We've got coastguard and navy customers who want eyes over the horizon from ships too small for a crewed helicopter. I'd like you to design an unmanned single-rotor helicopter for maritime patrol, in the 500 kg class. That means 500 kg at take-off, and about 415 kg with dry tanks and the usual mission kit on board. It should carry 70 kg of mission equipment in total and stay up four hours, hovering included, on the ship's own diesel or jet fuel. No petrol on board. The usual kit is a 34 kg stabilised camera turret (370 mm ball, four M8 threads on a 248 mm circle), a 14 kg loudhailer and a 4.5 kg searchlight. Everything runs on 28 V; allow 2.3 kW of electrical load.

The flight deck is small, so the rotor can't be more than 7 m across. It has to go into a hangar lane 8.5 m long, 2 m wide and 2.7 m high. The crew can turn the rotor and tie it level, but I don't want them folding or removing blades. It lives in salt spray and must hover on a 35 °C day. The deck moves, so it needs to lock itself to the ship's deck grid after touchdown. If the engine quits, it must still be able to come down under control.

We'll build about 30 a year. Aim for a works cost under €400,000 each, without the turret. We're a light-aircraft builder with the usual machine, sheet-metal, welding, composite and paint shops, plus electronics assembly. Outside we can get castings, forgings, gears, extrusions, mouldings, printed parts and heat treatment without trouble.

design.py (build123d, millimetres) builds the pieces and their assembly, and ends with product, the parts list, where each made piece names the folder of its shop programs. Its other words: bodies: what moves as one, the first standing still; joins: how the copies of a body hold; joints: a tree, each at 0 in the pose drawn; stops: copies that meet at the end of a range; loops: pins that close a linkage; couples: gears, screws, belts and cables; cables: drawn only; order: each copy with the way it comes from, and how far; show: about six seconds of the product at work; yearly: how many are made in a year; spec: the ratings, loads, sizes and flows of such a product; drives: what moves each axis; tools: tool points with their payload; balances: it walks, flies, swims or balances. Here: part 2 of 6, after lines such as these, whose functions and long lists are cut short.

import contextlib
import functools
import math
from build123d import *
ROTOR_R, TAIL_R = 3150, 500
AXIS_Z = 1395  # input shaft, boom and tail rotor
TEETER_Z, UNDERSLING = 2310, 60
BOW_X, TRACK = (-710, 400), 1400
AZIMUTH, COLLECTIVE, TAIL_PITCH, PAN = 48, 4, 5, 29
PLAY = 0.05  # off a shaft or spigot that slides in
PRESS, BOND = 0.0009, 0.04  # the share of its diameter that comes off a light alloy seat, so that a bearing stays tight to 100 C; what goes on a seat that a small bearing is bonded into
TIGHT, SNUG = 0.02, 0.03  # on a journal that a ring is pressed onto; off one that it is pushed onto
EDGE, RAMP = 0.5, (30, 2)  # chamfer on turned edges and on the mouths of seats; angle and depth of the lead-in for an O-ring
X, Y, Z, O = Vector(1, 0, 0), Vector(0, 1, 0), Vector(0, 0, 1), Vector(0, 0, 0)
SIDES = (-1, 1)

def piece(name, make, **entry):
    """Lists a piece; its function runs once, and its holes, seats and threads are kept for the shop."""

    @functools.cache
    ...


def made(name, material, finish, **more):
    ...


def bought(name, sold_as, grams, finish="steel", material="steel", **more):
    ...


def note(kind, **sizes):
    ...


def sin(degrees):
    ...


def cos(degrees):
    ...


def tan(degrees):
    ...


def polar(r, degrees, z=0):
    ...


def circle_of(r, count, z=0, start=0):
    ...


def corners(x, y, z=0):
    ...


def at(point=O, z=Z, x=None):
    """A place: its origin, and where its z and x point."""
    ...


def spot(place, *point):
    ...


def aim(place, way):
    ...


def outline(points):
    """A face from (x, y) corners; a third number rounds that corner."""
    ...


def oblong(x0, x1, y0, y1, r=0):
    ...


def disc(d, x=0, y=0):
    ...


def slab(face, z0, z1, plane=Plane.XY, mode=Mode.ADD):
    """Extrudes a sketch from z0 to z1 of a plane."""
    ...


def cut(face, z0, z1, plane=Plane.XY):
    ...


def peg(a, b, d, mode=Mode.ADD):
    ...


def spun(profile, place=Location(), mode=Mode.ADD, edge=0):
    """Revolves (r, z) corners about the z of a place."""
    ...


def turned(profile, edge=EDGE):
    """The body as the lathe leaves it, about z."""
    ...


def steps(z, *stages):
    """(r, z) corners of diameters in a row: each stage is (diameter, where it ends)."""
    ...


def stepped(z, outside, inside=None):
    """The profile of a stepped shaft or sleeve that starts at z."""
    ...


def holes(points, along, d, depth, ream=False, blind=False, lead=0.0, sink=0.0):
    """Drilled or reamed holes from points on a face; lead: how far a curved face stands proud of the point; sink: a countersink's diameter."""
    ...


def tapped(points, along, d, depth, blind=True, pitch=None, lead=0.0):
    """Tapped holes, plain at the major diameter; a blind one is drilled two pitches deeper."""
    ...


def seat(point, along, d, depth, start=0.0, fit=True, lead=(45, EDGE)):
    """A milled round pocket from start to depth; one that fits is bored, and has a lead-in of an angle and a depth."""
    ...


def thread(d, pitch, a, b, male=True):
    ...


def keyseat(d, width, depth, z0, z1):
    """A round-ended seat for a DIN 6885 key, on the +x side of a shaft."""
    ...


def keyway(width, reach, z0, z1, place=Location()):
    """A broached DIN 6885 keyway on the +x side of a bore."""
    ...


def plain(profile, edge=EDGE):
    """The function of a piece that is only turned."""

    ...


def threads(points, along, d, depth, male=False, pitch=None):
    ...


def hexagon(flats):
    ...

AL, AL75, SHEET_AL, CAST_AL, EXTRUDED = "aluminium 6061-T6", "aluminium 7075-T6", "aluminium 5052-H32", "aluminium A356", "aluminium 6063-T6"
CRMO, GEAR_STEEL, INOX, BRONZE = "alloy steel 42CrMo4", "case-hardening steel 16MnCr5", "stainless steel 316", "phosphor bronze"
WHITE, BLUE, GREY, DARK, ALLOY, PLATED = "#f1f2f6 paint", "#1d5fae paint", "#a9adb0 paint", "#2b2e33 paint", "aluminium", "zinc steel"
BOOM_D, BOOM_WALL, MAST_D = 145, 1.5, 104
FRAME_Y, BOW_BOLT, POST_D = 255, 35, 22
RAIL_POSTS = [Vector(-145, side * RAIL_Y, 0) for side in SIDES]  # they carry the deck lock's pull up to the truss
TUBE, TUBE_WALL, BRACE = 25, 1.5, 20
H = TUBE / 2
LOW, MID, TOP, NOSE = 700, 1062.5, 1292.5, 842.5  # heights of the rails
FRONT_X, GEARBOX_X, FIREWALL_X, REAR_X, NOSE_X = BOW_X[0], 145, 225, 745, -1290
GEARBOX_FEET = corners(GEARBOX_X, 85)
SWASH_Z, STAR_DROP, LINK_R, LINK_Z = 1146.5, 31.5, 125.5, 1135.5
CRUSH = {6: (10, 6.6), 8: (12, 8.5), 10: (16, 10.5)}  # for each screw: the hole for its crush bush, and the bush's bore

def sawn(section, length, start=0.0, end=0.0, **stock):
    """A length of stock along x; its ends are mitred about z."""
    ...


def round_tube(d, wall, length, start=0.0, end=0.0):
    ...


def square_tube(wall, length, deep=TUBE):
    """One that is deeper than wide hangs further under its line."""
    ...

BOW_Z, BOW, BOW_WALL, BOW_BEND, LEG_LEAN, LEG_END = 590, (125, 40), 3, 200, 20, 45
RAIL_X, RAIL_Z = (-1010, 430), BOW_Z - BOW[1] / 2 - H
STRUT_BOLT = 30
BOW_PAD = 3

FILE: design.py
@made("Wheel lug", AL, DARK)  # takes the axle of a ground handling wheel
def make_wheel_lug():
    with BuildPart() as lug:
        slab(outline([(-24, 0), (24, 0), (15, 62, 14), (-15, 62, 14)]), -6, 6)
        holes([(0, 44, 6)], -Z, 16, 12)
    return lug.part


for name, length in (("Bow post", LOW - H - BOW_Z - BOW[1] / 2 - BOW_PAD), ("Rail post", LOW - RAIL_Z - TUBE)):
    made(name, AL, WHITE)(plain(stepped(0, [(POST_D, length)], [(11, length)])))
HUNG = {"Searchlight": (-880,), "Loudhailer": (-610, -520), "Deck lock": (-310, -190), "Cooler duct": (-10, 200)}  # x of the bolts in the rails
RAIL_HOLES = [(RAIL_POSTS[0].X, 10)] + [(x, 8) for x in BOW_X] + [(x, 6) for xs in HUNG.values() for x in xs]


@made("Payload rail", CRMO, GREY)
def make_payload_rail():
    with BuildPart() as rail:
        square_tube(2, RAIL_X[1] - RAIL_X[0])
        for x, size in RAIL_HOLES:
            holes([(x - RAIL_X[0], 0, H)], -Z, CRUSH[size][0], TUBE)
    return rail.part


@bought("Rail plug", "ribbed plug for square tube 25 x 2", 4, "grey plastic", "TPE")
def make_rail_plug():
    """It covers a rail's sawn end, and keeps spray out"""
    with BuildPart() as cap:
        slab(oblong(-H, H, -H, H, 2.5), 0, 2)
        fillet(cap.edges().group_by(Axis.Z)[-1], 1.5)
        slab(oblong(1.7 - H, H - 1.7, 1.7 - H, H - 1.7, 1.5), -12, 0)
        cut(oblong(4 - H, H - 4, 4 - H, H - 4, 1), -12, -1)
    return cap.part


@made("Strut lug", AL75, WHITE)
def make_strut_lug():
    with BuildPart() as lug:
        slab(outline([(-42, 0), (42, 0), (42, 16, 4), (13, 16, 5), (13, 40, 12), (-13, 40, 12), (-13, 16, 5), (-42, 16, 4)]), -10, 10)
        tapped([(0, 27, 10)], -Z, 8, 20, blind=False)
        tapped([(x * STRUT_BOLT, 0, 0) for x in SIDES], Y, 8, 16, blind=False)
    return lug.part


# ================================================================ bevel gears
PRESSURE, BACKLASH, DEDENDUM = 20, 0.15, 1.35  # backlash: off each tooth; dedendum in modules


class Bevel:
    """A straight bevel gear with spherical involute flanks: its apex at the origin, its axis z, the middle of a gap toward +x."""

    def __init__(self, teeth, mate, module, face, shift):
        self.teeth, self.module, self.shift = teeth, module, shift
        self.cone = math.degrees(math.atan2(teeth, mate))
        self.heel = module * math.hypot(teeth, mate) / 2
        self.toe = self.heel - face
        self.tip, self.root = (1 + shift) * module, (shift - DEDENDUM) * module

    def corner(self, distance, height):
        """(r, z) at a distance along the pitch cone, and a height over it as it is at the heel."""
        height *= distance / self.heel
        return distance * sin(self.cone) + height * cos(self.cone), distance * cos(self.cone) - height * sin(self.cone)

    def rim(self):
        """The blank's corners round the teeth, from under the toe to under the heel."""
        return [self.corner(self.toe, self.root - 2), self.corner(self.toe, self.tip), self.corner(self.heel, self.tip), self.corner(self.heel, self.root - 2)]

    def flank(self, height):
        """Half the gap's width at a height over the pitch cone, at the heel."""
        pitch, base = math.radians(self.cone), math.asin(sin(self.cone) * cos(PRESSURE))
        rolled = lambda g: math.acos(math.cos(g) / math.cos(base)) / math.sin(base) - math.acos(math.tan(base) / math.tan(g)) if g > base else 0
        thick = self.module * (math.pi / 2 + 2 * self.shift * math.tan(math.radians(PRESSURE))) - BACKLASH
        r, z, half = *self.corner(self.heel, height), 0
        for _ in range(5):
            half = r * math.tan(math.pi / self.teeth - thick / (self.module * self.teeth) - rolled(pitch) + rolled(math.atan2(math.hypot(r, half), z)))
        return half

    def gap(self):
        """(across, height) points up one flank at the heel, from where the round root ends."""
        low = self.root
        while True:
            lean = math.atan((self.flank(low + 0.05) - self.flank(low - 0.05)) / 0.1)
            if low - self.flank(low) * (1 - math.sin(lean)) / math.cos(lean) >= self.root:
                return [(self.flank(h), h) for h in (low + (self.tip + 0.5 - low) * k / 8 for k in range(9))]
            low += 0.01

    def root_radius(self):
        w, h = self.gap()[0]
        return (w**2 + (h - self.root) ** 2) / (2 * (h - self.root))

    def section(self, pitch):
        """Points about a pitch apart, down one flank and round to the root at the heel, each with its tangent."""
        (w, low), r = self.gap()[0], self.root_radius()
        count, end = math.ceil((self.tip - low) * 1.1 / pitch), math.degrees(math.asin(w / r))
        flank = [((self.flank(h), h), tuple(Vector(self.flank(h + 0.05) - self.flank(h - 0.05), 0.1).normalized())[:2]) for h in (self.tip + (low - self.tip) * k / count for k in range(count))]
        return flank + [((r * sin(a), self.root + r * (1 - cos(a))), (cos(a), sin(a))) for a in (end * k / 4 for k in range(4, -1, -1))]

    def cut_teeth(self):
        note("bevel", gear=self)
        flank, ends = self.gap(), []
        for distance in (self.toe - 1, self.heel + 1):
            f, way = distance / self.heel, Vector(sin(self.cone), 0, cos(self.cone))
            right, left = ([Vector(side * w, h) * f for w, h in flank] for side in (1, -1))
            edges = [Edge.make_spline(right), Edge.make_line(right[-1], left[-1]), Edge.make_spline(left[::-1]), Edge.make_three_point_arc(left[0], (0, self.root * f), right[0])]
            ends.append(at(way * distance, -way, Y) * Wire(edges))
        space = Solid.make_loft(ends, ruled=True)
        add([Rot(0, 0, 360 * k / self.teeth) * space for k in range(self.teeth)], mode=Mode.SUBTRACT)


PINION, WHEEL = Bevel(13, 56, 5, 36, 0.35), Bevel(56, 13, 5, 36, -0.35)
TAIL_WHEEL, TAIL_PINION = Bevel(17, 13, 4, 12, -0.1), Bevel(13, 17, 4, 12, 0.1)

# ================================================================ main gearbox, about the gears' apex
# Oil stands up to the sight glass; it is filled through the breather's port and drained through the chip detector's
# A pump sends 5 litres a minute from the floor through the radiator's oil core, which takes the 1.2 kW of loss at 85 C, to three jets: mesh, pinion bearings, lift bearing
# The wheel stands between two tapered bearings. The shim under the lower cup sets its height, that over the upper cup their preload
SHAFT_D, SHAFT_WALL, SHAFT_LEAD = 55, 5, 1
CASE_TOP, CASE_FOOT, CASE_FLOOR, CASE_FLANGE, REGISTER, COVER_BOLT_R, COVER_T = 62, TOP + H - AXIS_Z, -74, 172, 300, 162, 10
PINION_FACE, CARTRIDGE_D, CARTRIDGE_BOLT, SHIM, CUP_SHIM = 186, 92, 41, 0.5, 1
WHEEL_BACK, WHEEL_WEB, WHEEL_BORE, WHEEL_BOLT_R, HUB_D = 58, 12, 150, 87, 70
MAST_CUP, FOOT_BEARING, LIFT_BEARING = (100, 20), -73, 20  # the wheel's bearings: outside and width, and where each stands
COVER_BOLTS = circle_of(COVER_BOLT_R, 6, start=30) + [polar(COVER_BOLT_R, a + b) for a in (60, 180, 300) for b in (-6, 6)]
ACTUATOR_AT, ACTUATOR_R = (60, 180, 300), 200
NECK = (165, 235)  # the spigot in the mast tube
CROSS_BOLTS = (-105, -125)
CARRIER, HUB_SEAL = (-137, -95), 10
FLOOR_PORTS = [Vector(-80, 0, CASE_FOOT), Vector(0, WHEEL_BOLT_R, CASE_FOOT), Vector(0, -100, CASE_FOOT)]  # chip detector, speed pickup, oil outlet
SIGHT_GLASS, BREATHER = Vector(0, -165, -45), Vector(0, 125, 0)
MESH_JET, MAST_JET, PINION_JET = Vector(122, 0, 0), Vector(0, -62.5, NECK[0] - 9), Vector(45, 0, 209)  # the last from the input shaft: up, across, aft


def cup_seat(d):
    return round(d * (1 - PRESS), 2)


def tapered(face_at, z0, z1):
    """A loft between two sketches, for faces with draft."""
    loft([Pos(0, 0, z) * face_at(z) for z in (z0, z1)], ruled=True)


def case_casting(stock=0.0):
    """The outside of the case as it is cast; stock stands on the faces that are milled."""
    draft = lambda z: (CASE_TOP - z) * math.tan(math.radians(1.5))
    with BuildPart() as casting:
        spun([(0, CASE_FOOT + 2), (50, CASE_FOOT + 2), (153, -83), (153 + 3.5, CASE_TOP - 28), (CASE_FLANGE - 0.7, CASE_TOP - 22), (CASE_FLANGE, CASE_TOP + stock), (0, CASE_TOP + stock)])
        spun([(0, CASE_FOOT - stock), (57, CASE_FOOT - stock), (60, -80), (0, -80)])
        for p in GEARBOX_FEET:
            lobe = lambda r: Rot(0, 0, math.degrees(math.atan2(p.Y, p.X))) * oblong(p.length - 16 - r, p.length + r, -r, r, r)
            tapered(lambda z: lobe(19.5 - draft(z)), CASE_FOOT - stock, CASE_TOP + stock)
        for p in FLOOR_PORTS:
            tapered(lambda z: disc(28 + (z - CASE_FOOT) / 2, p.X, p.Y), CASE_FOOT - stock, -80)
        tapered(lambda z: oblong(120, PINION_FACE + (stock and stock + 2.5 - draft(z)), draft(z) - 59, 59 - draft(z), 0), -56, CASE_TOP + stock)
        tapered(lambda z: oblong(draft(z) - 19, 19 - draft(z), SIGHT_GLASS.Y - draft(SIGHT_GLASS.Z) + draft(z), -140, 5), -62, CASE_TOP - 16)
    return casting.part


FOOT_BOSS = FOOT_BEARING + MAST_CUP[1] - 1
CASE_ROOM = [(0, CASE_FLOOR - 4), (40, CASE_FLOOR - 4), (45, FOOT_BOSS), (57, FOOT_BOSS), (60, CASE_FLOOR), (140, CASE_FLOOR), (146, CASE_FLOOR + 6), (148, CASE_TOP + 10), (0, CASE_TOP + 10)]


@made("Gearbox case", CAST_AL, GREY)
def make_gearbox_case():
    with BuildPart() as case:
        add(case_casting())
        spun(CASE_ROOM, mode=Mode.SUBTRACT)
        seat(Z * CASE_TOP, -Z, REGISTER, 11, lead=RAMP)
        seat(Z * FOOT_BOSS, -Z, cup_seat(MAST_CUP[0]), FOOT_BOSS - FOOT_BEARING + CUP_SHIM)
        seat(Z * CASE_FOOT, Z, 90, 10)
        seat(Z * CASE_FOOT, Z, 85, 17, start=10, fit=False)
        seat(X * PINION_FACE, -X, CARTRIDGE_D, 48, lead=RAMP)
        tapped([p + Z * CASE_TOP for p in COVER_BOLTS], -Z, 6, 17)
        tapped([p + Z * CASE_FOOT for p in GEARBOX_FEET], Z, 10, 24)
        tapped(FLOOR_PORTS, Z, 12, CASE_FLOOR - CASE_FOOT + 1, blind=False, pitch=1.5)
        tapped([Vector(PINION_FACE, p.X, p.Y) for p in corners(CARTRIDGE_BOLT, CARTRIDGE_BOLT)], -X, 8, 19)
        tapped([SIGHT_GLASS], Y, 16, 20, blind=False, pitch=1.5, lead=1)
    return case.part


COVER_FACE = CASE_TOP + COVER_T
COVER_CONE = [(144, COVER_FACE), (106, COVER_FACE), (62, NECK[0] - 18), (58, NECK[0])]
LIFT_SHOULDER = LIFT_BEARING + MAST_CUP[1] + CUP_SHIM
COVER_BORE = [(38, NECK[1]), (38, NECK[0] + 15), (47, NECK[0] - 15), (47, LIFT_SHOULDER + 30), *steps(LIFT_SHOULDER + 12, (88, LIFT_SHOULDER), (cup_seat(MAST_CUP[0]), LIFT_BEARING - 3))]
COVER_UNDER = [(58, LIFT_BEARING - 3), (60, NECK[0] - 52), (72, NECK[0] - 52), (101, CASE_TOP + 1), (139, CASE_TOP + 1), (141, CASE_TOP - 10)]


@made("Gearbox cover", CAST_AL, GREY)
def make_gearbox_cover():
    fit, spigot, low = (REGISTER - 3 * PLAY) / 2, (MAST_D - 6) / 2 - 0.05, CASE_TOP - 10
    groove = [(fit, low), (fit, low + 3), (fit - 2.3, low + 3), (fit - 2.3, low + 7), (fit, low + 7)]
    with BuildPart() as cover:
        outside = [*groove, (fit, CASE_TOP), (CASE_FLANGE - 1, CASE_TOP), (CASE_FLANGE - 1, COVER_FACE), *COVER_CONE[1:], (spigot, NECK[0]), (spigot, NECK[1])]
        turned(outside + COVER_BORE + COVER_UNDER)
        holes([p + Z * COVER_FACE for p in COVER_BOLTS], -Z, 6.6, COVER_T)
        tapped([p + Z * COVER_FACE for p in (BREATHER, MESH_JET)], -Z, 12, COVER_T, blind=False, pitch=1.5)
        tapped([MAST_JET], Y, 12, 21, blind=False, pitch=1.5)
        for p in circle_of(spigot, 6, NECK[0] + 35, 30):
            tapped([p], (-p.X, -p.Y, 0), 6, 12, blind=False)
    return cover.part


@made("Bevel wheel", GEAR_STEEL, "steel")
def make_bevel_wheel():
    rim = WHEEL.rim()
    with BuildPart() as wheel:
        turned([*rim, (rim[3][0], WHEEL_BACK), (WHEEL_BORE / 2, WHEEL_BACK), (WHEEL_BORE / 2, WHEEL_BACK - WHEEL_WEB), (rim[0][0] - 3, WHEEL_BACK - WHEEL_WEB), (rim[0][0] - 3, rim[0][1])])
        holes(circle_of(WHEEL_BOLT_R, 8, WHEEL_BACK - WHEEL_WEB), Z, 10.5, WHEEL_WEB)
        WHEEL.cut_teeth()
    return wheel.part


@made("Wheel hub", CRMO, "steel")
def make_wheel_hub():
    face, cone, end = WHEEL_WEB - WHEEL_BACK, FOOT_BEARING + MAST_CUP[1], LIFT_BEARING + MAST_CUP[1]
    with BuildPart() as hub:
        outside = [(HUB_D - PLAY, CARRIER[1] + 1), (HUB_D, FOOT_BEARING), (HUB_D + TIGHT, cone), (78, face - 4), (WHEEL_BORE - PLAY, face), (196, face + 13), (76, LIFT_BEARING), (HUB_D + TIGHT, end)]
        turned(stepped(CARRIER[0], outside, [(SHAFT_D, HUB_SEAL - 1.65), (SHAFT_D + 4, HUB_SEAL + 1.65), (SHAFT_D, end)]))
        tapped(circle_of(WHEEL_BOLT_R, 8, face), Z, 10, 13, blind=False)  # the speed pickup counts the heads of these screws
        holes(circle_of(56, 8, face + 13, 22.5), -Z, 24, 17)
        holes([(HUB_D / 2, 0, z) for z in CROSS_BOLTS], -X, 10, HUB_D, ream=True)
    return hub.part


# Along the input shaft: bearings, seal sleeve, freewheel, tensioner bearing, nut, coupling
FRONT_BEARING, REAR_BEARING, FREEWHEEL, PULLEY_X, TENSIONER_X, COUPLING_X = 152, 221, (272, 332), (260, 342), 362.5, 392
COUPLING, COUPLING_BOLTS, STUB, TAIL_SHAFT_D = 125, (64, 108), 74, 25
BELT_GAP = 18  # between stub and tail shaft: with the coupling slid aft, the belt comes out here
NUT_X = TENSIONER_X + 8.5


@made("Input pinion", GEAR_STEEL, "steel")
def make_input_pinion():
    rim = PINION.rim()
    stages = [(49, FRONT_BEARING), (40 + TIGHT, FRONT_BEARING + 19), (40, FREEWHEEL[1] - 1), (35, NUT_X - 1), (27.6, NUT_X + 3), (30, COUPLING_X - 2), (TAIL_SHAFT_D - PLAY, COUPLING_X + STUB)]
    with BuildPart() as pinion:
        turned([(0, rim[0][1]), *rim, *steps(rim[3][1], *stages), (0, COUPLING_X + STUB)])
        thread(30, 1.5, Z * (COUPLING_X - 2), Z * (NUT_X + 3))
        keyseat(40, 12, 5, FREEWHEEL[0] + 4, FREEWHEEL[0] + 54)
        holes([(0, TAIL_SHAFT_D / 2, COUPLING_X + COUPLING_BOLTS[0])], -Y, 6, TAIL_SHAFT_D, ream=True)
        PINION.cut_teeth()
    return pinion.part


@made("Pinion cartridge", AL75, ALLOY)
def make_pinion_cartridge():
    """Oil enters on top between the bearings, and each pumps it outward; from behind the rear one two holes lead it back to the case."""
    fit, cup, flange, gutter, end = CARTRIDGE_D - PLAY, cup_seat(68), PINION_FACE + 10, REAR_BEARING + 20, REAR_BEARING + 36
    with BuildPart() as cartridge:
        outside = [(fit, PINION_FACE - 12), (fit - 4.6, PINION_FACE - 8), (fit, PINION_FACE + SHIM), (134, flange), (2 * PINION_JET.X, end)]
        turned(stepped(FRONT_BEARING, outside, [(cup, FRONT_BEARING + 19), (60, REAR_BEARING), (cup, gutter), (78, gutter + 4), (cup, end)]))
        holes(corners(CARTRIDGE_BOLT, CARTRIDGE_BOLT, flange), -Z, 9, 10)
        tapped([PINION_JET], -X, 12, 17, blind=False, pitch=1.5)
        holes([polar(39, 180 + side * 10, FRONT_BEARING) for side in SIDES], Z, 6.8, gutter + 3.5 - FRONT_BEARING, blind=True)
    return cartridge.part


@made("Cartridge shim", INOX, "stainless steel")
def make_cartridge_shim():
    """Cut from sheets of 0.3 to 0.8; the one is taken that centres the teeth's contact."""
    with BuildPart() as ring:
        slab(disc(134) - disc(CARTRIDGE_D + 2), 0, SHIM)
        holes(corners(CARTRIDGE_BOLT, CARTRIDGE_BOLT), Z, 9, SHIM)
    return ring.part


def sleeve(bore, d, length):
    return plain(stepped(0, [(d, length)], [(bore + 0.1, length)]), EDGE if length > 10 else 0)


made("Bearing spacer", CRMO, "steel")(sleeve(40, 48, REAR_BEARING - FRONT_BEARING - 19 - SHIM))  # the shim behind it sets the pair's preload
SEAL_SLEEVE = FREEWHEEL[0] - REAR_BEARING - 19
made("Seal sleeve", CRMO, "steel")(plain(stepped(0, [(48, SEAL_SLEEVE)], [(43, 2.7), (40 + SNUG, SEAL_SLEEVE)])))  # hardened and plunge-ground; an O-ring lies in its mouth
made("Pulley spacer", CRMO, PLATED)(sleeve(35, 46, TENSIONER_X - 8.5 - FREEWHEEL[1]))


@bought("Shaft nut", "precision lock nut KMT 6, M30 x 1.5, with its locking pins", 190, threads=[dict(male=False, d=30, pitch=1.5, to=[0, 0, 20], **{"from": [0, 0, 0]})])
def make_shaft_nut():
    with BuildPart() as nut:
        spun([(15, 0), (22, 0), (24.5, 2.5), (24.5, 20), (15, 20)], edge=EDGE)
        for a in range(0, 360, 90):
            cut(Rot(0, 0, a) * oblong(22.5, 26, -2.5, 2.5), 0, 20)
    return nut.part


def plug(name, sold_as, grams, d, reach, flats, body, finish="steel", bore=0):
    """A fitting that screws into a port: its thread below z = 0, its hexagon and body above."""

    @bought(name, sold_as, grams, finish, threads=[dict(male=True, d=d, pitch=1.5, to=[0, 0, -reach], **{"from": [0, 0, 0]})])
    def make_plug():
        with BuildPart() as fitting:
            spun(stepped(-reach, [(d, 0), (flats - 1, 7), *body]), edge=EDGE)
            slab(hexagon(flats), 1, 7)
            if bore:
                cut(disc(bore), -reach, body[-1][1])
        return fitting.part


plug("Chip detector", "magnetic chip detector and drain plug M12 x 1.5", 45, 12, 17, 17, [(12, 22)])
plug("Speed pickup", "Hall speed sensor M12 x 1.5, 12 V", 40, 12, 20.5, 17, [(12, 24)])
plug("Breather", "gearbox breather M12 x 1.5", 25, 12, 9, 17, [(9, 12), (20, 24)], "brass")
plug("Sight glass", "oil sight glass M16 x 1.5", 20, 16, 10, 22, [(15, 8)], "brass")
plug("Oil jet", "double banjo union M12 x 1.5 taper with a 1.4 jet", 40, 12, 11, 17, [(15.5, 24)], "brass", 1.4)
plug("Oil outlet", "banjo union M12 x 1.5 for a 10 hose", 45, 12, 12, 17, [(20, 26)], "brass")

# ---------------------------------------------------------------- mast
MAST_TOP, TUBE_TOP, STEADY, FLOAT = 2134, 2104, (2109, 2127), 0.5  # the faces of the top bearing, and its room each way
HEAD = (36, 54, 33)  # half sizes of the mast head
HEAD_BOLTS = (-9, 14)
SHAFT_Z = (AXIS_Z + CARRIER[0], TEETER_Z + HEAD[2])


@made("Mast tube", AL, GREY)
def make_mast_tube():
    length = TUBE_TOP - AXIS_Z - NECK[0]
    with BuildPart() as tube:
        round_tube(MAST_D, 3, length)
        for x, count, d in ((35, 6, 6.6), (length - 18, 4, 5.5)):
            for p in circle_of(1, count, start=180 / count):
                holes([(x, p.X * MAST_D / 2, p.Y * MAST_D / 2)], (0, -p.X, -p.Y), d, 5)
    return tube.part


@made("Mast bearing housing", AL, GREY)
def make_mast_bearing_housing():
    """Its bearing only steadies the shaft, and floats between shoulder and circlip: the mast tube outgrows the shaft by 0.3 in 40 K."""
    high, spigot, low = MAST_TOP - TUBE_TOP, MAST_D - 6.1, STEADY[0] - FLOAT - TUBE_TOP
    groove = STEADY[1] + FLOAT - TUBE_TOP
    with BuildPart() as housing:
        turned(stepped(-36, [(spigot, 0), (MAST_D, high)], [(80, low), (90 + SNUG, groove), (93.5, groove + 3.15), (90 + SNUG, high)]))
        for p in circle_of(spigot / 2, 4, -18, 45):
            tapped([p], (-p.X, -p.Y, 0), 5, 10, blind=False)
    return housing.part


@made("Rotor shaft", CRMO, "steel")
def make_rotor_shaft():
    r = (SHAFT_D - SNUG) / 2
    with BuildPart() as shaft:
        round_tube(2 * r, SHAFT_WALL, SHAFT_Z[1] - SHAFT_Z[0])
        for end in (at(O, X), at(X * (SHAFT_Z[1] - SHAFT_Z[0]), -X)):  # the chamfer leads it through the hub's O-ring
            spun([(r - SHAFT_LEAD, 0), (r + SHAFT_LEAD, 0), (r + SHAFT_LEAD, 2 * SHAFT_LEAD)], end, Mode.SUBTRACT)
        holes([(TEETER_Z + z - SHAFT_Z[0], r, 0) for z in HEAD_BOLTS], -Y, 10, SHAFT_D, ream=True)
        holes([(z - CARRIER[0], r, 0) for z in CROSS_BOLTS], -Y, 10, SHAFT_D, ream=True, sink=11.5)
        holes([(z - CARRIER[0], -r, 0) for z in CROSS_BOLTS], Y, 10, 2, sink=11.5)
    return shaft.part


SLEEVE_FOOT, SLEEVE, BUMPER = STEADY[1] - MAST_TOP + 2, TEETER_Z - HEAD[2] - MAST_TOP + 2, (76, 2212, 2262)
made("Mast sleeve", AL75, DARK)(plain([(27.55, SLEEVE_FOOT), (32.5, SLEEVE_FOOT), (32.5, 4), (49, 4), (49, 7), (32.5, 16), (32.5, SLEEVE), (27.55, SLEEVE)]))
bought("Teeter bumper", "rubber sleeve 65 x 76 x 50", 75, "black rubber", "rubber CR")(plain(stepped(BUMPER[1], [(BUMPER[0], BUMPER[2])], [(65, BUMPER[2])])))


# ================================================================ rod ends and links
EYE, EYE_W, LINK = 36, 14, 76  # a rod end's reach and its ball's width; between the balls of a short link
FINE = 0.75  # the pitch at one end of a pitch link: a turn of its barrel tracks the blade by 0.12 degrees


def ball(bore, sphere, collar, width):
    """The ball of a rod end, with its collars; its bore runs along z."""

    def make():
        with BuildPart() as part:
            Sphere(sphere / 2)
            peg(Z * -width / 2, Z * width / 2, collar)
            cut(disc(bore), -width, width)
        return part.part

    return make


def eye(d, outside, wide, reach, sphere=None, bore=None):
    """The eye of a rod end about z, its shank along +x."""
    slab(disc(outside), -wide / 2, wide / 2)
    peg(X * (outside / 2 - 2), X * reach, d)
    if sphere:
        Sphere(sphere / 2 + 0.03, mode=Mode.SUBTRACT)
    else:
        cut(disc(bore + 0.06), -wide, wide)


def rod_end(name, sold_as, grams, d, reach, inner, pitch=None, **sizes):
    @bought(name, sold_as, grams, threads=threads([X * (reach - 3.6 * d)], X, d, 3.6 * d, True, pitch))
    def make_rod_end():
        with BuildPart() as part:
            eye(d, reach=reach, **sizes)
        return part.part

    bought(f"{name} {'ball' if 'sphere' in sizes else 'sleeve'}", sold_as, grams // 4)(inner)


rod_end("Rod end M6", "rod end bearing M6 male, wide ball 6 x 14", 12, 6, EYE, ball(6, 12.7, 8.5, EYE_W), outside=18, wide=6.8, sphere=12.7)
rod_end("Rod end M6 fine", "rod end bearing M6 x 0.75 male, wide ball 6 x 14", 12, 6, EYE, ball(6, 12.7, 8.5, EYE_W), FINE, outside=18, wide=6.8, sphere=12.7)
rod_end("Pivot eye M6", "eye end M6 male with needle bearing 6 x 14", 20, 6, EYE, plain(stepped(-7, [(10, 7)], [(6, 7)]), 0.3), outside=18, wide=13.8, bore=10)
rod_end("Pivot eye M8", "eye end M8 male with needle bearing 6 x 14", 32, 8, 50, plain(stepped(-7, [(10, 7)], [(6, 7)]), 0.3), outside=18, wide=13.8, bore=10)
rod_end("Rod end M8", "rod end bearing M8 male, wide ball 8 x 18", 38, 8, 42, ball(8, 15.9, 11, 18), outside=24, wide=8.6, sphere=15.9)
LINK_END = 23  # from a ball to the end of the link's tube


def link_tube(between, fine=None):
    """A tube with a right-hand thread in each end, for rod ends so far apart; fine: the pitch of its second end."""

    def make():
        length = between - 2 * LINK_END
        with BuildPart() as tube:
            round_tube(12, 3.5, length)
            if length < 50 and not fine:
                tapped([O], X, 6, length, blind=False)
            else:
                tapped([O], X, 6, min(length / 2, 16), blind=False)
                tapped([X * length], -X, 6, min(length / 2, 16), blind=False, pitch=fine)
        return tube.part

    return make


# ================================================================ main head: x along the blades, y along the teeter pin
TRUNNION, BLOCK_Y, BLOCK_BOLT = 25, (57, 81), 32
YOKE, BOSS = (100, 83, 20), (62, 48, 36)  # half sizes of the hub plate; where a spindle's boss begins, and its half sizes
FLANGE_T, FLANGE_BOLTS, SPIGOT = 16, corners(36, 24), (40, 4)  # a spindle's foot
TEETER, PRECONE = 12, 2.5  # the blades' own coning in a hover is built into the hub, so that their pull takes the lift's bending off the spindles
HORN = (125, 53)  # the horn's ball: ahead of the pitch axis, and over it
ROD_Y, PIVOT_Y, SWASH_R = 12, 45, 80
HORN_RISE = HORN[0] * sin(COLLECTIVE) + HORN[1] * cos(COLLECTIVE)
HORN_BALL = Vector(0, HORN[0] * cos(COLLECTIVE) - HORN[1] * sin(COLLECTIVE), TEETER_Z - UNDERSLING + HORN_RISE / cos(PRECONE))
UPPER_Z, LOWER_Z = round(HORN_BALL.Z + math.sqrt(LINK**2 - (HORN[0] - HORN_BALL.Y) ** 2), 2), SWASH_Z + LINK

made("Pitch barrel", INOX, "stainless steel")(link_tube(LINK, FINE))
made("Link barrel", INOX, "stainless steel")(link_tube(LINK))
made("Control rod", INOX, "stainless steel")(link_tube(UPPER_Z - LOWER_Z))
made("Anti-rotation link", INOX, "stainless steel")(link_tube(FRAME_Y))
ROD_SWING, GUIDE_T = 3.2, 12
GUIDE_Z = (1750, SHAFT_Z[1] - GUIDE_T)  # half way up the rotor shaft, and in its mouth against rain


@made("Rod guide", "PA12", "white plastic")
def make_rod_guide():
    """Bonded into the rotor shaft, it keeps the rods from bowing; they swing outward in it with their rockers."""
    with BuildPart() as guide:
        spun(stepped(0, [(SHAFT_D - 2 * SHAFT_WALL - 0.4, GUIDE_T)]))
        for turn in (0, 180):
            cut(Rot(0, 0, turn) * oblong(-6.25, 6.25, ROD_Y - 6.25, ROD_Y + ROD_SWING + 6.25, 6.25), 0, GUIDE_T)
    return guide.part


@made("Mast head", CRMO, PLATED)
def make_mast_head():
    """Turned about its trunnions, which lie along z and are hardened and ground; the rotor shaft passes along y."""
    end, shoulder = BLOCK_Y[1] - 4, BLOCK_Y[0] - 1.6
    with BuildPart() as head:
        turned(stepped(-end, [(TRUNNION - PLAY, -shoulder), (38, -HEAD[1]), (92, HEAD[1]), (38, shoulder), (TRUNNION - PLAY, end)]))
        slab(oblong(-HEAD[0], HEAD[0], -HEAD[2], HEAD[2]), -end, end, mode=Mode.INTERSECT)
        seat(Y * HEAD[2], -Y, SHAFT_D, 2 * HEAD[2])
        holes([(HEAD[0], y, 0) for y in HEAD_BOLTS], -X, 10, 2 * HEAD[0], ream=True)
        tapped([(0, HEAD[2], side * PIVOT_Y) for side in SIDES], -Y, 8, 16)
    return head.part


@made("Teeter block", AL75, ALLOY)
def make_teeter_block():
    """Its bore is closed outward against spray."""
    foot, thick = YOKE[2] - UNDERSLING, BLOCK_Y[1] - BLOCK_Y[0]
    with BuildPart() as block:
        slab(outline([(-48, foot), (48, foot), (48, foot + 22, 8), (15, 26, 22), (-15, 26, 22), (-48, foot + 22, 8)]), 0, thick)
        seat(O, Z, 28, thick - 3)
        tapped([(side * BLOCK_BOLT, foot, thick / 2) for side in SIDES], Y, 10, 19)
        holes([(0, foot, thick / 2)], Y, 10, 13, ream=True, blind=True)
    return block.part


@made("Hub plate", AL75, ALLOY)
def make_hub_plate():
    x, y, z = YOKE
    stop = (BUMPER[0] / 2 + (UNDERSLING + z) * sin(TEETER)) / cos(TEETER)
    bolt_y, end, rise = sum(BLOCK_Y) / 2, x + 4, x * sin(PRECONE)
    with BuildPart() as plate:
        half = [(54, -y, 16), (x - 12, -BOSS[1], 12), (end, -BOSS[1]), (end, BOSS[1]), (x - 12, BOSS[1], 12), (54, y, 16)]
        sketch = outline(half + [(-p[0], -p[1], *p[2:]) for p in half])
        slab(sketch, -z, z)
        for turn in (Rot(0, 0, 0), Rot(0, 0, 180)):
            slab((sketch & turn * oblong(BOSS[0], end, -y, y)).faces()[0], rise - BOSS[2], rise + BOSS[2])
            face = turn * Rot(0, -PRECONE, 0) * at(X * x, X, Y)
            cut(oblong(-y, y, -y, y), 0, 10, Plane(face))
            seat(face.position, aim(face, -Z), SPIGOT[0], SPIGOT[1] + 1)
            tapped([spot(face, *p) for p in FLANGE_BOLTS], aim(face, -Z), 12, 27)
        cut(oblong(-stop, stop, -42, 42, 40), -z, z)
        holes(corners(BLOCK_BOLT, bolt_y, z), -Z, 10.5, 2 * z)
        holes([(0, side * bolt_y, z) for side in SIDES], -Z, 10, 13, ream=True, blind=True)
    return plate.part


bought("Dowel 10x24", "ISO2338 10x24", 15)(plain(stepped(0, [(10, 24)]), 1))

# Along a spindle, from the hub's face: cap, thrust bearing, outer bearing, nut, fork, blade bolts
# A blade pulls with 59 kN at 580 rpm. Its lift hardly bends its spindle in a hover, and with 2.1 kN m at 2.5 g; its first lag mode lies at 1.25 a turn
CAP, THRUST, OUTER, SPINDLE_END, FORK, GRIP_END, BLADE_BOLTS = (30, 64), (68, 87), 110, 155, 164, 270, (191, 246)
JOURNALS, NEEDLES, THRUST_ROOM = (52, 40, 35), ((68, 22), (55, 20)), 68.5  # under the three bearings; outside and width of the inner and the outer one
GRIP, GRIP_BOLT, GRIP_FLANGE, JAW, HORN_BOLTS, HORN_Y = 43, 33, 108, 18, (120, 150), 13
SCREW_WAY = (GRIP_BOLT - 12.5, GRIP_BOLT - 9)  # where the ways for the cap's screws begin


@made("Blade spindle", CRMO, "steel")
def make_blade_spindle():
    """The inner needles run on its hardened journal. Its nut clamps the outer bearing and the thrust collar against a shoulder."""
    race, end = CAP[0] + NEEDLES[0][1] + 1, OUTER + NEEDLES[1][1]
    with BuildPart() as spindle:
        foot = steps(-SPIGOT[1], (SPIGOT[0] - PLAY, 0), (112, FLANGE_T)) + [(33, FLANGE_T)] + steps(CAP[0] - 4, (JOURNALS[0], race))
        rest = steps(race + 7, (JOURNALS[1] - SNUG, THRUST[1]), (JOURNALS[2], end - 1), (27.6, end + 3), (30, SPINDLE_END))
        turned([(0, CAP[0]), (15, CAP[0]), (15, -SPIGOT[1]), *foot, *rest, (0, SPINDLE_END)])
        slab(oblong(-BOSS[1], BOSS[1], -BOSS[2], BOSS[2]), -SPIGOT[1], SPINDLE_END, mode=Mode.INTERSECT)
        thread(30, 1.5, Z * SPINDLE_END, Z * (end + 3))
        holes(FLANGE_BOLTS, Z, 12.5, FLANGE_T)
    return spindle.part


bought("Bearing RNA4909", "sealed needle roller bearing RNA4909 without inner ring, 52 x 68 x 22", 190)(plain(stepped(0, [NEEDLES[0]], [(JOURNALS[0] + SNUG, NEEDLES[0][1])]), 0.3))


def thrust_bearing(code, kind, bore, outside, high, grams):
    sold_as = f"{kind} {code}, {bore} x {outside} x {high}"
    bought(f"Bearing {code} outer", sold_as, grams // 3)(plain(stepped(0, [(outside, 0.3 * high)], [(bore + 2, 0.3 * high)]), 0.3))
    bought(f"Bearing {code} inner", sold_as, grams - grams // 3)(plain(stepped(0.3 * high, [(outside, high)], [(bore, high)]), 0.3))


thrust_bearing("81208", "cylindrical roller thrust bearing", JOURNALS[1], 68, 19, 250)
made("Thrust collar", CRMO, "steel")(plain([(17.55, 0), (33, 0), (33, 8), (20.5, OUTER - THRUST[1] - 2), (20.5, OUTER - THRUST[1]), (17.55, OUTER - THRUST[1])]))  # it backs the whole race
made("Spindle washer", CRMO, "steel")(sleeve(30, 41, 3))


@made("Grip cap", AL75, ALLOY)
def make_grip_cap():
    with BuildPart() as cap:
        slab(oblong(-GRIP, GRIP, -GRIP, GRIP, 8), *CAP)
        slab(disc(THRUST_ROOM - PLAY), CAP[1], THRUST[0])
        seat(Z * CAP[0], Z, cup_seat(NEEDLES[0][0]), NEEDLES[0][1])
        seat(Z * CAP[0], Z, 56, 29, start=NEEDLES[0][1], fit=False)
        seat(Z * CAP[0], Z, 45, THRUST[0] - CAP[0], start=29, fit=False)
        tapped(corners(GRIP_BOLT, GRIP_BOLT, CAP[1]), -Z, 10, 26)
    return cap.part


@made("Blade grip", AL75, ALLOY)
def make_blade_grip():
    """z along the blade, x toward its leading edge, y up. At rest the floor of its bore stops it on the spindle's end."""
    with BuildPart() as grip:
        slab(outline([(-GRIP, CAP[1]), (GRIP, CAP[1]), (GRIP, FORK + 8, 20), (22, GRIP_END, 16), (-22, GRIP_END, 16), (-GRIP, FORK + 8, 20)]), -GRIP, GRIP, Plane.XZ)
        cut(outline([(-JAW - 0.05, FORK, 9), (JAW + 0.05, FORK, 9), (JAW + 0.05, GRIP_END + 20), (-JAW - 0.05, GRIP_END + 20)]), -GRIP, GRIP, Plane.YZ)
        for side in SIDES:
            cut(outline([(side * (JAW + 13), FORK + 4, 9), (side * 60, FORK + 4), (side * 60, GRIP_END + 20), (side * (JAW + 13), GRIP_END + 20)][::side]), -GRIP, GRIP, Plane.YZ)
            for y in (-GRIP, SCREW_WAY[1]):
                cut(oblong(*sorted((side * SCREW_WAY[0], side * 60)), GRIP_FLANGE, GRIP_END + 20, 4.2), y, y + GRIP - SCREW_WAY[1], Plane.XZ)
        seat(Z * CAP[1], Z, THRUST_ROOM, OUTER - 6 - CAP[1])
        seat(Z * CAP[1], Z, NEEDLES[1][0], OUTER + NEEDLES[1][1] + 0.5 - CAP[1], start=OUTER - 6 - CAP[1])
        seat(Z * CAP[1], Z, 51, SPINDLE_END + 0.3 - CAP[1], start=OUTER + NEEDLES[1][1] + 0.5 - CAP[1], fit=False)
        holes(corners(GRIP_BOLT, GRIP_BOLT, CAP[1]), Z, 10.5, GRIP_FLANGE - CAP[1])
        tapped([(HORN_Y, GRIP, z) for z in HORN_BOLTS], -Y, 8, 17)
        holes([(0, JAW + 13, z) for z in BLADE_BOLTS], -Y, 12, 2 * JAW + 26, ream=True)
    return grip.part


@made("Pitch horn", AL75, ALLOY)
def make_pitch_horn():
    """x along the blade from the mast, y toward the leading edge; its ball lies on the teeter axis."""
    (a, b), tip = (YOKE[0] + z for z in HORN_BOLTS), round(EYE_W / 2 + HORN_RISE * tan(PRECONE), 3)
    with BuildPart() as horn:
        slab(outline([(tip, HORN[0] - 9), (118, HORN[0] - 14, 30), (a - 16, HORN_Y - 12, 10), (b + 13, HORN_Y - 12, 10), (b + 13, HORN_Y + 18, 14), (140, HORN[0] + 12, 40), (tip, HORN[0] + 9)]), -10, 10)
        holes([(x, HORN_Y, 10) for x in (a, b)], -Z, 8.5, 20)
        tapped([(tip, HORN[0], 0)], X, 6, 18)
    return horn.part


def naca(x, chord, thick):
    """Half the thickness of a symmetric four-digit section, x behind its leading edge."""
    u = min(max(x / chord, 0), 1)
    return 5 * thick * (0.2969 * math.sqrt(u) - 0.126 * u - 0.3516 * u**2 + 0.2843 * u**3 - 0.1015 * u**4)


def aerofoil(chord, thick, lead, flat=None):
    """A section of arcs whose leading edge lies at x = lead and whose trailing edge, 1.2 thick, toward -x; flat: cut back to that thickness."""
    stations = (0.008, 0.022, 0.045, 0.09, 0.15, 0.25, 0.38, 0.66, 1)
    upper = [Vector(lead - u * chord, naca(u * chord, chord, thick) + (0.6 - naca(chord, chord, thick)) * u) for u in stations]
    points = upper[::-1] + [Vector(lead, 0)] + [Vector(p.X, -p.Y) for p in upper]
    face = Face(Wire([*(Edge.make_three_point_arc(*points[k:k + 3]) for k in range(0, len(points) - 1, 2)), Edge.make_line(points[-1], points[0])]))
    return (face & oblong(lead - chord - 1, lead + 1, -flat / 2, flat / 2)).faces()[0] if flat else face


def cell(chord, thick, lead, x0, x1, wall, flat=99):
    """A hollow of a section, from x0 to x1 behind its leading edge."""
    upper = [(lead - x, min(naca(x, chord, thick), flat / 2) - wall) for x in (x0, (x0 + x1) / 2, x1)]
    return outline(upper + [(x, -y) for x, y in upper[::-1]])


def profile_bar(section, length, end=0.0):
    sawn(section, length, 0, end, type="polygon", face=section)


BLADE = (180, 21.6, 45)  # chord, thickness, leading edge ahead of the pitch axis; NACA 0012 as far as its crest
BLADE_ROOT, TIP_CAP, DOUBLER = YOKE[0] + FORK + 10, 25, (520, 33)
BLADE_LENGTH = ROTOR_R - TIP_CAP - BLADE_ROOT
# A steel rod in the nose of the hollow spar brings the blade's weight to its pitch axis, at a quarter of the chord
CREST, HEEL, LAP, LIP, BLADE_SKIN, GLUE = BLADE[2] - 0.3 * BLADE[0], BLADE[2] - BLADE[0], 16, 2.2, 0.5, 0.1
NOSE_ROD, FILLER, EDGE_STRIP = (12, 30), (30, 12, 6.3), (16, 0.6)  # diameter, y; width, thickness, y; width, thickness at the heel if it had no bead
BEAD, SKIN_EDGE = (3, 0.6), 0.2  # width and corner radius of the edge strip's bead; a skin's chamfer, and the seam before and behind it
SKIN_Y = (HEEL + BEAD[0] - CREST - SKIN_EDGE, -SKIN_EDGE)  # a skin's edges, along its slope from the crest
SKIN_FALL = (BLADE[1] / 2 - BLADE_SKIN - GLUE - EDGE_STRIP[1] / 2) / (CREST - HEEL)
FILLER_LENGTH, FILLER_ROOM, TIP_BLOCK, BALANCE_SCREWS = 110, 0.25, 30, [FILLER[2] + side * 7 for side in SIDES]
CORE_RIBS = (-48, -73, -98)
ROOT_HOLES = [YOKE[0] + z - BLADE_ROOT for z in BLADE_BOLTS]
BLADE_PAINT = "#b9bdb4 paint"


def skin_line(y, under=0.0):
    """A point of the upper skin's face, or so far under it."""
    return y, BLADE[1] / 2 - SKIN_FALL * (CREST - y) - under


def both_halves(upper):
    return outline([(y, -z, *r) for y, z, *r in upper] + upper[::-1])


def blade_nose():
    return (aerofoil(*BLADE) & oblong(CREST, BLADE[2] + 1, -BLADE[1], BLADE[1])).faces()[0]


def spar_channel(play=0.0):
    """The room between the two lips that the skins lie on."""
    return both_halves([skin_line(y, BLADE_SKIN + GLUE + LIP + play) for y in (CREST - 3 - play, CREST - LAP - 1 + 5 * play)])


@made("Blade spar", AL, BLADE_PAINT)
def make_blade_spar():
    lips = both_halves([skin_line(y, BLADE_SKIN + GLUE) for y in (CREST + 1, CREST - LAP)])
    with BuildPart() as spar:
        hollow = Pos(FILLER[2], 0) * oblong(*(side * (size / 2 + room) for size, room in zip(FILLER, (FILLER_ROOM, GLUE)) for side in SIDES), 1)
        profile_bar((blade_nose() + lips - spar_channel() - hollow - disc(NOSE_ROD[0] + 2 * GLUE, NOSE_ROD[1])).faces()[0], BLADE_LENGTH)
        holes([(x, 0, BLADE[1] / 2) for x in ROOT_HOLES], -Z, 12, BLADE[1] + 1, ream=True, lead=1)
    return spar.part


@made("Nose rod", INOX, "stainless steel")
def make_nose_rod():
    with BuildPart() as rod:
        sawn(disc(NOSE_ROD[0]), BLADE_LENGTH, type="round", d=NOSE_ROD[0])
    return rod.part


def filler_bar(length):
    wide, thick, _ = FILLER
    sawn(oblong(-wide / 2, wide / 2, -thick / 2, thick / 2, 1), length, type="rect", w=wide, h=thick, r=1)


@made("Root filler", AL, ALLOY)
def make_root_filler():
    """Bonded into the spar, it closes it and takes the bolts' squeeze."""
    with BuildPart() as bar:
        filler_bar(FILLER_LENGTH)
        holes([(x, -FILLER[2], FILLER[1] / 2) for x in ROOT_HOLES], -Z, 12, FILLER[1], ream=True)
    return bar.part


@made("Balance block", AL, ALLOY)
def make_balance_block():
    """Bonded into the spar's tip, it takes the set screws that match a pair of blades to a gram."""
    with BuildPart() as bar:
        filler_bar(TIP_BLOCK)
        tapped([(TIP_BLOCK, y - FILLER[2], 0) for y in BALANCE_SCREWS], -X, 8, TIP_BLOCK, blind=False)
    return bar.part


def make_set_screw():
    with BuildPart() as grub:
        spun(stepped(-20, [(8, 0)]), edge=0.8)
        cut(hexagon(4), -4, 0)
    return grub.part


piece("Set screw M8x20, thread lock", make_set_screw, bought="ISO4026 M8x20", finish="stainless steel")

@made("Edge strip", EXTRUDED, BLADE_PAINT)
def make_edge_strip():
    """Its rounded bead is the trailing edge; both skins are bonded into its rebates, which cover their cut edges."""
    land = [skin_line(HEEL + y, BLADE_SKIN + GLUE) for y in (EDGE_STRIP[0], BEAD[0])]
    with BuildPart() as strip:
        profile_bar(both_halves([*land, skin_line(HEEL + BEAD[0]), (*skin_line(HEEL), BEAD[1])]), BLADE_LENGTH)
    return strip.part


@made("Blade core", "PC", "white plastic")
def make_blade_core():
    """Three ribs on one web keep the skins apart."""
    ribs = [[skin_line(y + side * 0.6, BLADE_SKIN + GLUE) for side in (1, -1)] for y in CORE_RIBS]
    upper = [p for a, b in ribs for p in ((a[0], 0.5), a, b, (b[0], 0.5))]
    with BuildPart() as core:
        profile_bar(both_halves(upper[1:-1]), BLADE_LENGTH)
    return core.part


@made("Blade skin", AL, BLADE_PAINT)
def make_blade_skin():
    with BuildPart() as skin:
        slab(oblong(0, BLADE_LENGTH, *SKIN_Y), -BLADE_SKIN, 0)
        chamfer(skin.edges().group_by(Axis.Z)[-1], SKIN_EDGE)
    return skin.part


def doubler(side):
    """Bonded over the blade's root; it fills the fork. Both hands are sawn from one extrusion."""

    def make():
        chord, thick, lead = BLADE
        seat_line = [Vector(y, side * (naca(lead - y, chord, thick) + 2 * GLUE)) for y in (CREST + (DOUBLER[1] - CREST) * k / 6 for k in range(7))]
        rim = [seat_line[-1], Vector(DOUBLER[1], side * JAW), Vector(-DOUBLER[1], side * JAW), Vector(-DOUBLER[1], side * skin_line(-DOUBLER[1], -2 * GLUE)[1]), seat_line[0]]
        with BuildPart() as bar:
            profile_bar(Face(Wire([Edge.make_spline(seat_line), *(Edge.make_line(a, b) for a, b in zip(rim, rim[1:]))])), DOUBLER[0], 40)
            holes([(x, 0, side * JAW) for x in ROOT_HOLES], Z * -side, 12, JAW - 8, ream=True)
        return bar.part

    return make


made("Upper doubler", AL, BLADE_PAINT)(doubler(1))
made("Lower doubler", AL, BLADE_PAINT)(doubler(-1))


def tip_cap(section, length, plugs, ways=None):
    """A cap that closes an extrusion: it tapers along +x, and its plugs reach into the hollows."""

    def make():
        with BuildPart() as cap:
            sizes = ((0, 1, 1), (0.6, 0.95, 0.8), (1, 0.82, 0.35))
            loft([Plane.YZ.offset(f * length) * section().transform_geometry(Matrix([[a, 0, 0, 0], [0, b, 0, 0], [0, 0, 1, 0], [0, 0, 0, 1]])) for f, a, b in sizes])
            for face in plugs():
                slab(face, -length, 0, Plane.YZ)
            if ways:
                ways()
        return cap.part

    return make


def cell_plugs(wing, cells):
    return lambda: [cell(*wing, x0 + 0.3, x1 - 0.3, wall + 0.3, flat) for x0, x1, wall, flat in cells]


def tip_ways():
    """A gutter drains the cells behind the spar, and a key reaches the balance screws."""
    drain = CORE_RIBS[-1] - 8
    cut(oblong(0, 2.5, drain, CREST - LAP - 2), -1.5, 1.5)
    cut(oblong(0, 2.5, drain, drain + 4), -BLADE[1], BLADE[1])
    for y in BALANCE_SCREWS:
        peg((0, y, 0), (TIP_CAP, y, 0), 5, Mode.SUBTRACT)


made("Blade tip", "PA12", BLADE_PAINT)(tip_cap(lambda: (blade_nose() + both_halves([skin_line(CREST), skin_line(HEEL)])).faces()[0], TIP_CAP, lambda: [spar_channel(0.3)], tip_ways))


def rocker(reach):
    """One of a rocker's two plates, about its pivot."""

    def make():
        with BuildPart() as plate:
            inner = PIVOT_Y - ROD_Y
            slab(outline([(-inner - 8, -7.6, 7), (0, -11, 30), (reach + 8, -7.6, 7), (reach + 8, 7.6, 7), (0, 11, 30), (-inner - 8, 7.6, 7)]), 0, 3)
            holes([(x, 0, 3) for x in (-inner, 0, reach)], -Z, 6, 3, ream=True)
        return plate.part

    return make


made("Upper rocker", INOX, "stainless steel")(rocker(HORN[0] - PIVOT_Y))
made("Lower rocker", INOX, "stainless steel")(rocker(SWASH_R - PIVOT_Y))


# ================================================================ swashplate, under the gearbox
CARRIER_FLAT = 42


@made("Rocker carrier", AL75, ALLOY)
def make_rocker_carrier():
    high = CARRIER[1] - CARRIER[0]
    with BuildPart() as carrier:
        slab(oblong(-CARRIER_FLAT, CARRIER_FLAT, -56, 56, 28), 0, high)
        seat(Z * high, -Z, HUB_D, high)
        holes([(CARRIER_FLAT, 0, z - CARRIER[0]) for z in CROSS_BOLTS], -X, 10, 2 * CARRIER_FLAT, ream=True)
        tapped([(0, side * PIVOT_Y, 0) for side in SIDES], Z, 8, 16)
    return carrier.part


SWASH_TRAVEL, POST_FOOT, STAR_T, STAR_BOLT_R, STOP_T = 10, MID + H, 15, 37, 4
GUIDE = "spherical plain bearing GE25 FO, 25 x 47 x 28, lined bore"
bought("Swash ball", GUIDE, 110)(ball(25, 40.7, 29.6, 28))


@bought("Swash ball race", GUIDE, 95)
def make_swash_ball_race():
    with BuildPart() as race:
        spun(stepped(-9, [(47, 9)]), edge=0.3)
        Sphere(20.38, mode=Mode.SUBTRACT)
    return race.part


@made("Swash post", CRMO, "chrome")
def make_swash_post():
    stop = SWASH_Z - POST_FOOT - 14 - SWASH_TRAVEL
    with BuildPart() as guide:
        turned(stepped(0, [(28, stop), (25 - PLAY, stop + 28 + 2 * SWASH_TRAVEL)]))
        tapped([O], Z, 10, 19)
        tapped([Z * (stop + 28 + 2 * SWASH_TRAVEL)], -Z, 6, 15)
    return guide.part


@made("Stop washer", INOX, "stainless steel")
def make_stop_washer():
    with BuildPart() as washer:
        slab(disc(29), 0, STOP_T)
        holes([O], Z, 6.4, STOP_T)
    return washer.part


@made("Swash hub", AL75, ALLOY)
def make_swash_hub():
    foot = STAR_T / 2 - STAR_DROP
    with BuildPart() as hub:
        turned(stepped(foot, [(88, -14), (69, -9), (60, 9), (57, 11.15), (60, 14)], [(43, -9), (47, 9), (49.5, 10.85), (47, 14)]))
        tapped(circle_of(STAR_BOLT_R, 6, foot, 30), Z, 5, -14 - foot, blind=False)
    return hub.part


@made("Swash star", AL75, ALLOY)
def make_swash_star():
    tip = ACTUATOR_R - 9
    rim = [(*tuple(spot(Rot(0, 0, a), x, y, 0))[:2], r) for a in ACTUATOR_AT for x, y, r in ((tip, -11, 2), (tip, 11, 2), (24, 24 * math.sqrt(3), 60))]
    with BuildPart() as star:
        slab(outline(rim), -STAR_T / 2, STAR_T / 2)
        cut(disc(46), -STAR_T / 2, STAR_T / 2)
        holes(circle_of(STAR_BOLT_R, 6, STAR_T / 2, 30), -Z, 5.5, STAR_T)
        tapped([(-LINK_R, 0, STAR_T / 2)], -Z, 6, STAR_T, blind=False)
        for a in ACTUATOR_AT:
            tapped([polar(tip, a)], polar(-1, a), 8, 20)
    return star.part


LINK_SPACER = LINK_Z - EYE_W / 2 - SWASH_Z + STAR_DROP - STAR_T / 2
bought("Link spacer", "spacer sleeve 6.2 x 10 x 6", 2)(plain(stepped(0, [(10, LINK_SPACER)], [(6.2, LINK_SPACER)])))


@made("Swash ring", AL75, ALLOY)
def make_swash_ring():
    rim = SWASH_R - EYE_W / 2
    with BuildPart() as ring:
        turned([(44, -12), (56, -12), (rim, -7), (rim, 7), (55, 17.5), (47.5, 17.5), (47.5, 12.15), (49.25, 12.15), (49.25, 9), (47.5, 9), (47.5, -9), (44, -9)])
        for side in SIDES:
            tapped([Y * side * rim], Y * -side, 6, 18)
        tapped([X * rim], -X, 8, 19)
    return ring.part


# The scissors turn the ring with the rotor: a bracket on the shaft's cross bolts, a forked arm, and a link to a ball on the ring
SCISSOR_FACE, SCISSOR_W, SCISSOR_TONGUE, SCISSOR_ARM, SCISSOR_END, FORK_EAR = 52, 20, 19.4, 46, 22, 5
SCISSOR_BALL = Vector(SWASH_R + 2, 0, SWASH_Z - AXIS_Z)
SCISSOR_KNEE = SCISSOR_BALL + Z * LINK
SCISSOR_PIN = SCISSOR_KNEE - X * SCISSOR_ARM
HINGE = "sealed needle bearing with inner ring 6 x 13 x 20"
bought("Hinge bearing", HINGE, 8)(plain(stepped(-9.5, [(13.02, 9.5)], [(9.06, 9.5)]), 0.3))
bought("Hinge bearing sleeve", HINGE, 5)(plain(stepped(-SCISSOR_W / 2, [(9, SCISSOR_W / 2)], [(6, SCISSOR_W / 2)]), 0.3))


@made("Scissor bracket", AL75, ALLOY)
def make_scissor_bracket():
    """x outward from the shaft, y up."""
    x, y, half = SCISSOR_PIN.X, SCISSOR_PIN.Z, SCISSOR_TONGUE / 2
    with BuildPart() as bracket:
        inner = [(x - 10, y - 10, 9.5), (x - 10, y + 12, 8), (CARRIER_FLAT, CARRIER[0] - 5, 8), (CARRIER_FLAT, CARRIER[1])]
        slab(outline([*inner, (SCISSOR_FACE, CARRIER[1], 2), (SCISSOR_FACE, CARRIER[0] - 6, 8), (x + 10, y + 18, 8), (x + 10, y - 10, 9.5)]), -half, half)
        holes([(x, y, half)], -Z, 13, 2 * half, ream=True)
        holes([(SCISSOR_FACE, z, 0) for z in CROSS_BOLTS], -X, 10, SCISSOR_FACE - CARRIER_FLAT, ream=True)
    return bracket.part


@made("Scissor arm", AL75, ALLOY)
def make_scissor_arm():
    gap, half = SCISSOR_W / 2, SCISSOR_W / 2 + FORK_EAR
    with BuildPart() as arm:
        slab(oblong(-7.5, SCISSOR_ARM + 7.5, -half, half, 2), -7, 7)
        for x in (-17.5, SCISSOR_ARM - 17.5):
            cut(oblong(x, x + 35, -gap, gap, 5.2), -7, 7)
        holes([(x, half, 0) for x in (0, SCISSOR_ARM)], -Y, 6, 2 * half, ream=True)
    return arm.part


@made("Scissor link", AL75, ALLOY)
def make_scissor_link():
    end, half = LINK - SCISSOR_END, SCISSOR_TONGUE / 2
    with BuildPart() as bar:
        slab(outline([(-10, -10.5, 9.5), (end, -7, 1), (end, 7, 1), (-10, 10.5, 9.5)]), -half, half)
        holes([Z * half], -Z, 13, 2 * half, ream=True)
        tapped([X * end], -X, 8, 24)
    return bar.part


@made("Actuator bracket", AL75, ALLOY)
def make_actuator_bracket():
    tip = ACTUATOR_R - 9
    with BuildPart() as bracket:
        slab(outline([(150, -27, 6), (172, -27, 6), (tip, -10, 2), (tip, 10, 2), (172, 27, 6), (150, 27, 6)]), 0, STAR_T)
        holes([polar(COVER_BOLT_R, b, STAR_T) for b in (-6, 6)], -Z, 6.6, STAR_T)
        tapped([(tip, 0, STAR_T / 2)], -X, 8, 20)
    return bracket.part


ACTUATOR_TOP, ACTUATOR_STROKE = AXIS_Z + COVER_FACE + STAR_T / 2, 26
ACTUATOR_LENGTH = ACTUATOR_TOP - SWASH_Z + STAR_DROP
ACTUATOR = "linear servo actuator 28 V 120 W, duplex brushless motor, ball screw, LVDT encoder, 1500 N, stroke 52"


@bought("Actuator case", ACTUATOR, 2000, DARK, "aluminium")
def make_actuator_case():
    """About its upper eye; the ram runs along +x."""
    with BuildPart() as case:
        eye(8, 24, 8.6, 20, sphere=15.9)
        spun([(0, 16), (7, 16), (7, 40), (19, 48), (19, 262), (14, 268), (8.05, 268), (8.05, 170), (0, 170)], at(O, X))
        slab(oblong(-21, 64, -21, 21, 20), 46, 80, Plane.YZ)
        peg((80, 43, 0), (175, 43, 0), 36)
        peg((175, 43, 0), (190, 43, 0), 16)
    return case.part


@bought("Actuator ram", ACTUATOR, 320, "chrome")
def make_actuator_ram():
    """About its lower eye."""
    with BuildPart() as ram:
        eye(8, 24, 8.6, 24, sphere=15.9)
        peg(X * 22, X * (ACTUATOR_LENGTH - 170 - ACTUATOR_STROKE), 16)
    return ram.part


bought("Actuator ball", ACTUATOR, 12)(ball(8, 15.9, 11, 18))


# ================================================================ engine, belt clutch and fuel
# Four XPB ribs on a datum diameter of 250 carry about 103 kW at 2500 rpm, 1.3 times the engine's power
PULLEY_D, GROOVES, GROOVE_PITCH, GROOVE = 257, 4, 19, (16.4, 17.5, 19)  # SPB grooves to ISO 4183: width, depth, half angle
PULLEY_W, FLANGE_R, ENGINE_SIDE, LUG_Z, RIM_BORE = PULLEY_X[1] - PULLEY_X[0], 37.5, 110, 145, 212
ARM_X, ARM_BOLT = (BOW_X[1] + H + 12, REAR_X - H - 12), 70
CLUTCH = (-16, 25)  # from the tight belt: slack, and the take-up for its tolerance and stretch
SERVO_BOLTS, CRANK, CRANK_LINK = [Vector(x, -14, -18) for x in (38, 50)], 26, 45
THROTTLE = Vector(560, ENGINE_SIDE + 14, 40)  # the servo's output, from the engine's axis


def grooved_rim():
    width, depth, lean = GROOVE
    r, floor = PULLEY_D / 2, width / 2 - depth * math.tan(math.radians(lean))
    middles = [PULLEY_W / 2 + GROOVE_PITCH * (k - (GROOVES - 1) / 2) for k in range(GROOVES)]
    return [(r, 0), *[p for z in middles for p in ((r, z - width / 2), (r - depth, z - floor), (r - depth, z + floor), (r, z + width / 2))], (r, PULLEY_W)]


@made("Upper pulley", AL, DARK)
def make_upper_pulley():
    a, b = (x - PULLEY_X[0] for x in FREEWHEEL)
    with BuildPart() as pulley:
        turned(grooved_rim() + steps(0, (RIM_BORE, a - 4), (72, a), (80.03, b), (83.5, b + 2.65), (80.03, b + 8), (RIM_BORE, PULLEY_W))[::-1])
        for p in circle_of(76, 8, b + 8, 22.5):
            seat(p, -Z, 52, b - a + 12, fit=False)
        holes(circle_of(94, 8, b + 8), -Z, 16, b - a + 12)
        keyway(10, 45.3, a - 4, b + 8)
    return pulley.part


@made("Lower pulley", AL, DARK)
def make_lower_pulley():
    with BuildPart() as pulley:
        turned(grooved_rim() + steps(0, (RIM_BORE, PULLEY_W - 10), (50, PULLEY_W))[::-1])
        holes(circle_of(FLANGE_R, 6, PULLEY_W), -Z, 10.5, 10)
        holes(circle_of(80, 12, PULLEY_W), -Z, 25, 10)
    return pulley.part
